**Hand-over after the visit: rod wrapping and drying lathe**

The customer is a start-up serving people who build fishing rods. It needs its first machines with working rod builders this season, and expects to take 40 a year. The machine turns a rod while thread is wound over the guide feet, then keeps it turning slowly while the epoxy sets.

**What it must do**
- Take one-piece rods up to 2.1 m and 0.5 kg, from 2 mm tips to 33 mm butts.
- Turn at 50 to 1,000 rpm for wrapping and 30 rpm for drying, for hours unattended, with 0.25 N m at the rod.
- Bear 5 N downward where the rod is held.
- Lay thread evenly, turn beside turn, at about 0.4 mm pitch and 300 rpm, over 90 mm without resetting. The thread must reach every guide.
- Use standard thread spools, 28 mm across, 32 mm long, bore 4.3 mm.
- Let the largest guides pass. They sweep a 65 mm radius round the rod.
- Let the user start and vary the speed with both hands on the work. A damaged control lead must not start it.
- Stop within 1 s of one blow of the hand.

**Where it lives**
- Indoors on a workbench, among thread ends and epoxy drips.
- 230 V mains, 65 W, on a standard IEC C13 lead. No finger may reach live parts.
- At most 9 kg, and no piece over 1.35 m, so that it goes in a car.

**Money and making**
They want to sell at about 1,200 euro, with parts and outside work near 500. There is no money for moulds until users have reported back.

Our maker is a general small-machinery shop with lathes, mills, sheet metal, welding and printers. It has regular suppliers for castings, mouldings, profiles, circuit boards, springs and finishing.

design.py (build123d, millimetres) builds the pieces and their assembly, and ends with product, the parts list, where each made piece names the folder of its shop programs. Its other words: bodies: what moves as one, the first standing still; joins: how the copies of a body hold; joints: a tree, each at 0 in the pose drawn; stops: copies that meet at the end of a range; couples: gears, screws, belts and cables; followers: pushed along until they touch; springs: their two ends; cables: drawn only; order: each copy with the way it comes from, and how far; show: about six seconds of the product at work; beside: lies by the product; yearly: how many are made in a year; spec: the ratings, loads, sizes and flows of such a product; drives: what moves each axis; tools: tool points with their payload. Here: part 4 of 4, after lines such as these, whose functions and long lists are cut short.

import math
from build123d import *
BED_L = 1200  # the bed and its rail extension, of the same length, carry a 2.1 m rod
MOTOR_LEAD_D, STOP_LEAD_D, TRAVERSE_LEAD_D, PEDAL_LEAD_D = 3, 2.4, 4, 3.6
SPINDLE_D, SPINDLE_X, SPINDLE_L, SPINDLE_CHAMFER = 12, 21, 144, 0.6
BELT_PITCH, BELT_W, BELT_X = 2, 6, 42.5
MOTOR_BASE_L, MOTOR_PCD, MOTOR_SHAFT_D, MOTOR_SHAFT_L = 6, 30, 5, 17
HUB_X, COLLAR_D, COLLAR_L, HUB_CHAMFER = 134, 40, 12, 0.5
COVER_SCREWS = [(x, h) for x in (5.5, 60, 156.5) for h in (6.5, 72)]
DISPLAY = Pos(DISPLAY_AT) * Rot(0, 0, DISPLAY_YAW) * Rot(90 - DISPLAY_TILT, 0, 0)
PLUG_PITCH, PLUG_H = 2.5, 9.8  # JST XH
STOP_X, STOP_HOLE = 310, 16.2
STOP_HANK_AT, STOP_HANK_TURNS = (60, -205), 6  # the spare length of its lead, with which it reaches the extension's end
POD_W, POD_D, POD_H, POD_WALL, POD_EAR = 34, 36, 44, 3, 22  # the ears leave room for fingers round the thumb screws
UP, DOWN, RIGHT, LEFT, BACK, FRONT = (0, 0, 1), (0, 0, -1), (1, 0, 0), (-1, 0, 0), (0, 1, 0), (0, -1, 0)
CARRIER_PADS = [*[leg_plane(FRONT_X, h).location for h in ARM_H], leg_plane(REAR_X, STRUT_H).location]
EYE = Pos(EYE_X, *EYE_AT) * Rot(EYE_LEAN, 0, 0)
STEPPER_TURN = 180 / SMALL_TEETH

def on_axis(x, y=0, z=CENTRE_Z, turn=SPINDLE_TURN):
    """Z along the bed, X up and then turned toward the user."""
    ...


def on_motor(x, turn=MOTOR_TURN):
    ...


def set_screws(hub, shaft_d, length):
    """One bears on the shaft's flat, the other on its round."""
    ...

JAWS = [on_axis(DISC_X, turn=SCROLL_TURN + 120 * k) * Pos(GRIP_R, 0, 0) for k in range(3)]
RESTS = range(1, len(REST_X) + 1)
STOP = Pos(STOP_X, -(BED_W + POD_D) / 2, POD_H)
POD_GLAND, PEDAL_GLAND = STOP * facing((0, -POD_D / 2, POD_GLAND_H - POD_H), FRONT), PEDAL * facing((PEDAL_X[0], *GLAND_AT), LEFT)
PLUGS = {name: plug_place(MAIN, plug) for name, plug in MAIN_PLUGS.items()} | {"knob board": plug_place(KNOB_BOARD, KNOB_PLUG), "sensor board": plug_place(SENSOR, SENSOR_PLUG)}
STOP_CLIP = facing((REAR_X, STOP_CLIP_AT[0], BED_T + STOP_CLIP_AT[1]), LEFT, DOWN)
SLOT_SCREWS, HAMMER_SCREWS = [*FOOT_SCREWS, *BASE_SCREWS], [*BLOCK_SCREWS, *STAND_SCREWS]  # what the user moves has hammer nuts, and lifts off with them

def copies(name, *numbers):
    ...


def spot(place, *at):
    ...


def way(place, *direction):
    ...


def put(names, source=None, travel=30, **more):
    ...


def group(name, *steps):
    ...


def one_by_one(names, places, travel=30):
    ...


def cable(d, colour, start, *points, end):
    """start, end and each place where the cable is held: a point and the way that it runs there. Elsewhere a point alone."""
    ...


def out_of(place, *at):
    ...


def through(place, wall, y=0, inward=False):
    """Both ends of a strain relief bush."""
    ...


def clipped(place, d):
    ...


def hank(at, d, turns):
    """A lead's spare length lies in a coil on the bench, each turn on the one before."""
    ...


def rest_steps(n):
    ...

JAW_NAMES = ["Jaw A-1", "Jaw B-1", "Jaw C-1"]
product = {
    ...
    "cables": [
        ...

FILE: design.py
        cable(STOP_LEAD_D, "yellow", out_of(PLUGS["stop"], 0, 0, PLUG_H), (-18, -10, 92), (-10, -14, 58), (2, -13, 42), (15.5, -13, 37), *clipped(STOP_CLIP, STOP_LEAD_D), (14, -41, 37), (1, -41, 35.5), (-13, -47, 28), (-21, -64, 18), (-29, -81, 10), (-27, -97, 3.5), (-15, -115, 1.8), (30, -143, 1.4), *hank(STOP_HANK_AT, STOP_LEAD_D, STOP_HANK_TURNS), (115, -148, 13), ((185, -148, 1.4), RIGHT), ((280, -148, 1.4), RIGHT), (STOP_X - 7, -128, 8), *through(POD_GLAND, POD_WALL, inward=True), end=(spot(STOP, 0, 0, -28), UP)),
    ],
    "order": [
        put("Bed-1"), put(copies("Slot nut", *range(1, len(SLOT_SCREWS) + 1)) + copies("Edge nut", 1, 2, 3) + copies("Pod nut", 1, 2), LEFT, STOP_X + 40),
        put(copies("Joiner", 1, 2), RIGHT, 60), put("Bed-2", RIGHT, 60), put(copies("Joiner screw", 1, 2, 3, 4), FRONT), put(copies("Joiner screw", 5, 6, 7, 8), BACK),
        put(copies("Hammer nut", *range(1, len(HAMMER_SCREWS) + 1)), RIGHT, 2 * BED_L),
        # The supply is wired with the cover off; the earth lead and the red pair hang out of their bushes.
        group("supply", put("Supply housing-1"), put(["Supply board-1", "Supply transformer-1", "Supply capacitors-1", "Supply plugs-1"], FRONT, 60), put(copies("Supply screw", 1, 2, 3, 4), FRONT, 60), put(["Mains inlet-1", "Mains rocker-1"], LEFT, 40),
              put(["Power lead relief-1", "Earth lead relief-1"], BACK), put("Mains cover-1", FRONT), put(copies("Cover screw", *range(1, len(COVER_SCREWS) + 1)), FRONT)),
        put("@supply", UP), put(copies("Edge washer", 1, 2, 3), BACK), put(copies("Housing screw", 1, 2), BACK),
        put("Earth terminal-1", BACK), put("Earth spring washer-1", BACK), put("Earth screw-1", BACK),
        put("Motor bracket-1", UP, 60), put(copies("Base screw", 1, 2), UP),
        group("motor", put(["Motor base-1", "Motor stator-1", "Motor rotor-1", "Motor cap-1", "Motor shaft-1"]), put("Motor pulley-1", LEFT), *one_by_one(copies("Motor set screw", 1, 2), set_screws(on_motor(BELT_X), MOTOR_SHAFT_D, 5)),
              put("Sensor magnet-1", LEFT), put(copies("Sensor standoff", 1, 2), LEFT)),
        put("@motor", UP, 70), put(copies("Motor washer", 1, 2), LEFT), put(copies("Motor screw", 1, 2), LEFT),  # left slack until the belt is on
        put("Motor lead clip-1", RIGHT), put("Motor clip screw-1", RIGHT), put("Motor clip nut-1", LEFT),
        group("front", put("Front upright-1"), put(["Bearing outer ring-1", "Bearing inner ring-1"], RIGHT), put("Bore circlip-1", RIGHT)),
        put("@front", path=[[0, 0, 2], [0, -70, 0]]), put(copies("Foot screw", 1, 2), UP),
        group("shaft", put("Spindle-1"), put("Circlip-4", RIGHT, 40)),
        put("@shaft", RIGHT, 120), put("Circlip-3", LEFT, 110),
        put("Spindle pulley-1", LEFT, 40), *one_by_one(copies("Pulley set screw", 1, 2), set_screws(on_axis(BELT_X), SPINDLE_D, 16), 20), put("Circlip-2", LEFT),
        # The belt goes on with the motor raised. Once the rear upright stands, the motor is pressed down and its two screws are tightened from above with a spanner; the sensor moves with it.
        # To change the belt, take off the sensor board and the circlips behind both bearings, and draw the spindle 25 forward.
        put("Drive belt-1", in_place="wound"),  # an endless belt, slipped over the free ends of spindle and standoff
        group("rear", put("Rear upright-1"), put(["Bearing outer ring-2", "Bearing inner ring-2"], LEFT), put("Stop lead clip-1", LEFT), put("Clip screw-1", LEFT),
              put("Traverse socket-1", LEFT), put("Traverse socket nut-1", RIGHT, 14), put("Pedal socket-1", LEFT), put("Pedal socket nut-1", RIGHT, 14)),
        put("@rear", LEFT, 50), put(copies("Foot screw", 3, 4), UP), put("Circlip-1", LEFT),
        *[group(f"jaw {k + 1}", put(name), put(copies("Jaw pin", 2 * k + 1, 2 * k + 2), LEFT)) for k, name in enumerate(JAW_NAMES)],
        group("guide", put("Guide disc-1"), *[put(f"@jaw {k + 1}", way(at, *RIGHT), 40) for k, at in enumerate(JAWS)]),
        group("chuck", put("Chuck hub-1"), put("Drag washer-1", RIGHT), put("Scroll ring-1", RIGHT), put("@guide", RIGHT), put(copies("Disc screw", 1, 2, 3), RIGHT, 50)),
        put("@chuck", RIGHT, 40), *one_by_one(copies("Hub set screw", 1, 2), set_screws(on_axis(HUB_X), SPINDLE_D, 12), 20),
        group("sensor", put("Sensor board-1"), put("Five-way plug-4", LEFT)),
        put("@sensor", LEFT), put(copies("Sensor screw", 1, 2), LEFT),
        group("main", put("Main board-1"), put(["Two-way plug-1", "Three-way plug-1", "Four-way plug-1", "Five-way plug-1"], RIGHT), put(["Two-way plug-2", *copies("Five-way plug", 2, 3), "Tail socket-1"], LEFT), put("Probe socket-1", UP)),
        put("@main", LEFT), put(copies("Board screw", 1, 2, 3, 4), LEFT),
        group("dial", put("Knob board-1"), put("Five-way plug-5", LEFT), put(["Encoder body-1", "Encoder shaft-1"], LEFT), put("Knob-1", FRONT)),
        put("@dial", LEFT), put(copies("Board screw", 5, 6), LEFT),
        put("Display carrier-1", FRONT), *one_by_one(copies("Carrier screw", 1, 2, 3), CARRIER_PADS),
        put(["Display frame-1", "Display glass-1", "Display tail-1"], FRONT), put(["Top tape-1", "Bottom tape-1"], way(DISPLAY, *UP)),
        group("probe", put("Probe lid-1"), put("Debug probe-1", RIGHT), put("Probe shell-1", RIGHT)),
        put("@probe", UP), put("USB plug-1", UP), put(["Traverse plug-1", "Pedal plug-1"], LEFT),
        group("stepper", put(["Stepper-1", "Stepper shaft-1"]), put("Stepper pulley-1", DOWN), *one_by_one(copies("Stepper set screw", 1, 2), set_screws(Rot(0, 0, STEPPER_TURN), MOTOR_SHAFT_D, 5))),
        group("carriage", put("Carriage-1"), put("Bush-1", LEFT), put("Bush-2", RIGHT), put("Thread eye-1", way(EYE, *UP)), put("Spool stud-1", LEFT, 75), put("Stud nut-1", RIGHT, 65)),
        group("idler", put("Idler block-1"), put("Idler insert-1", DOWN), put(copies("Tension insert", 1, 2), RIGHT)),
        group("traverse", put("Motor block-1"), put("@stepper", UP), put(copies("Stepper screw", 1, 2, 3, 4), DOWN, 40), put(copies("Carbon rod", 1, 2), RIGHT), put("@carriage", RIGHT, 160), put("@idler", RIGHT), put(["Idler wheel-1", "Idler race-1"], LEFT),
              put("Traverse belt-1", in_place="wound"),  # an endless belt, slipped under the stepper's pulley and laid round the loose idler
              put("Idler screw-1", UP), put(copies("Tension screw", 1, 2), RIGHT), put(copies("Tension nut", 1, 2), RIGHT), put("Belt clamp-1", UP, 20), put(copies("Clamp screw", 1, 2), UP, 15),
              *[put(name, RIGHT, 65) for name in ("Friction washer-1", "Spool-1", "Friction washer-2", "Spool spring-1", "Wing nut-1")], put("Traverse lead clip-1", FRONT), put("Clip screw-2", FRONT)),
        put("@traverse", UP), put(copies("Block screw", 1, 2, 3, 4), UP, 40),
        *[step for n in RESTS for step in rest_steps(n)],
        group("stop", put("Stop pod-1"), put(["Stop button-1", "Stop head-1"], UP, 40), put("Stop nut-1", DOWN, 40), put("Stop lead relief-1", FRONT)),
        put("@stop", FRONT), put(copies("Pod screw", 1, 2), FRONT),
        group("tread", put("Pedal tread-1"), put("Pedal magnet-1", DOWN)),
        group("pedal", put("Pedal base-1"), put(copies("Pedal foot", 1, 2, 3, 4), DOWN), put("Strain relief-1", LEFT), put("Arming button-1", path=[[0, 12, 0], [0, 0, 40]]), put("Arming button nut-1", FRONT), put("Pedal board-1", UP), put(copies("Pedal board screw", 1, 2), UP),
              *[put(copies(name, 1, 2), UP) for name in ("Peg insert", "Pedal spring", "Spring cap", "Spring screw")], put("@tread", UP), put("Pedal pin-1", FRONT, 90), put(copies("E-clip", 1, 2), UP, 6)),
        put("@pedal", UP),
    ],
    "beside": ["Pedal base-1"],
    "show": [
        {"move": {"scroll": 480, "knob": 120}, "seconds": 1.5},
        {"move": {"pedal": 8, "spindle": 180}, "seconds": 0.5},
        {"move": {"spindle": 1620, "traverse": 70, "spool": 540}, "seconds": 3, "steady": True},
        {"move": {"pedal": 0, "spindle": 1800}, "seconds": 0.5},
        {"move": {"scroll": 0, "traverse": 0}, "seconds": 1.2},
    ],
    "spec": {
        "grams": 7500,
        "mates": [["Motor block-1", "NEMA 17"]],
        "volts": 230,
        "watts": 65,
        "loads": [{"on": "Guide disc-1", "newtons": 5, "way": list(DOWN)}, {"joint": "spindle", "newton_metres": 0.25}],
    },
}
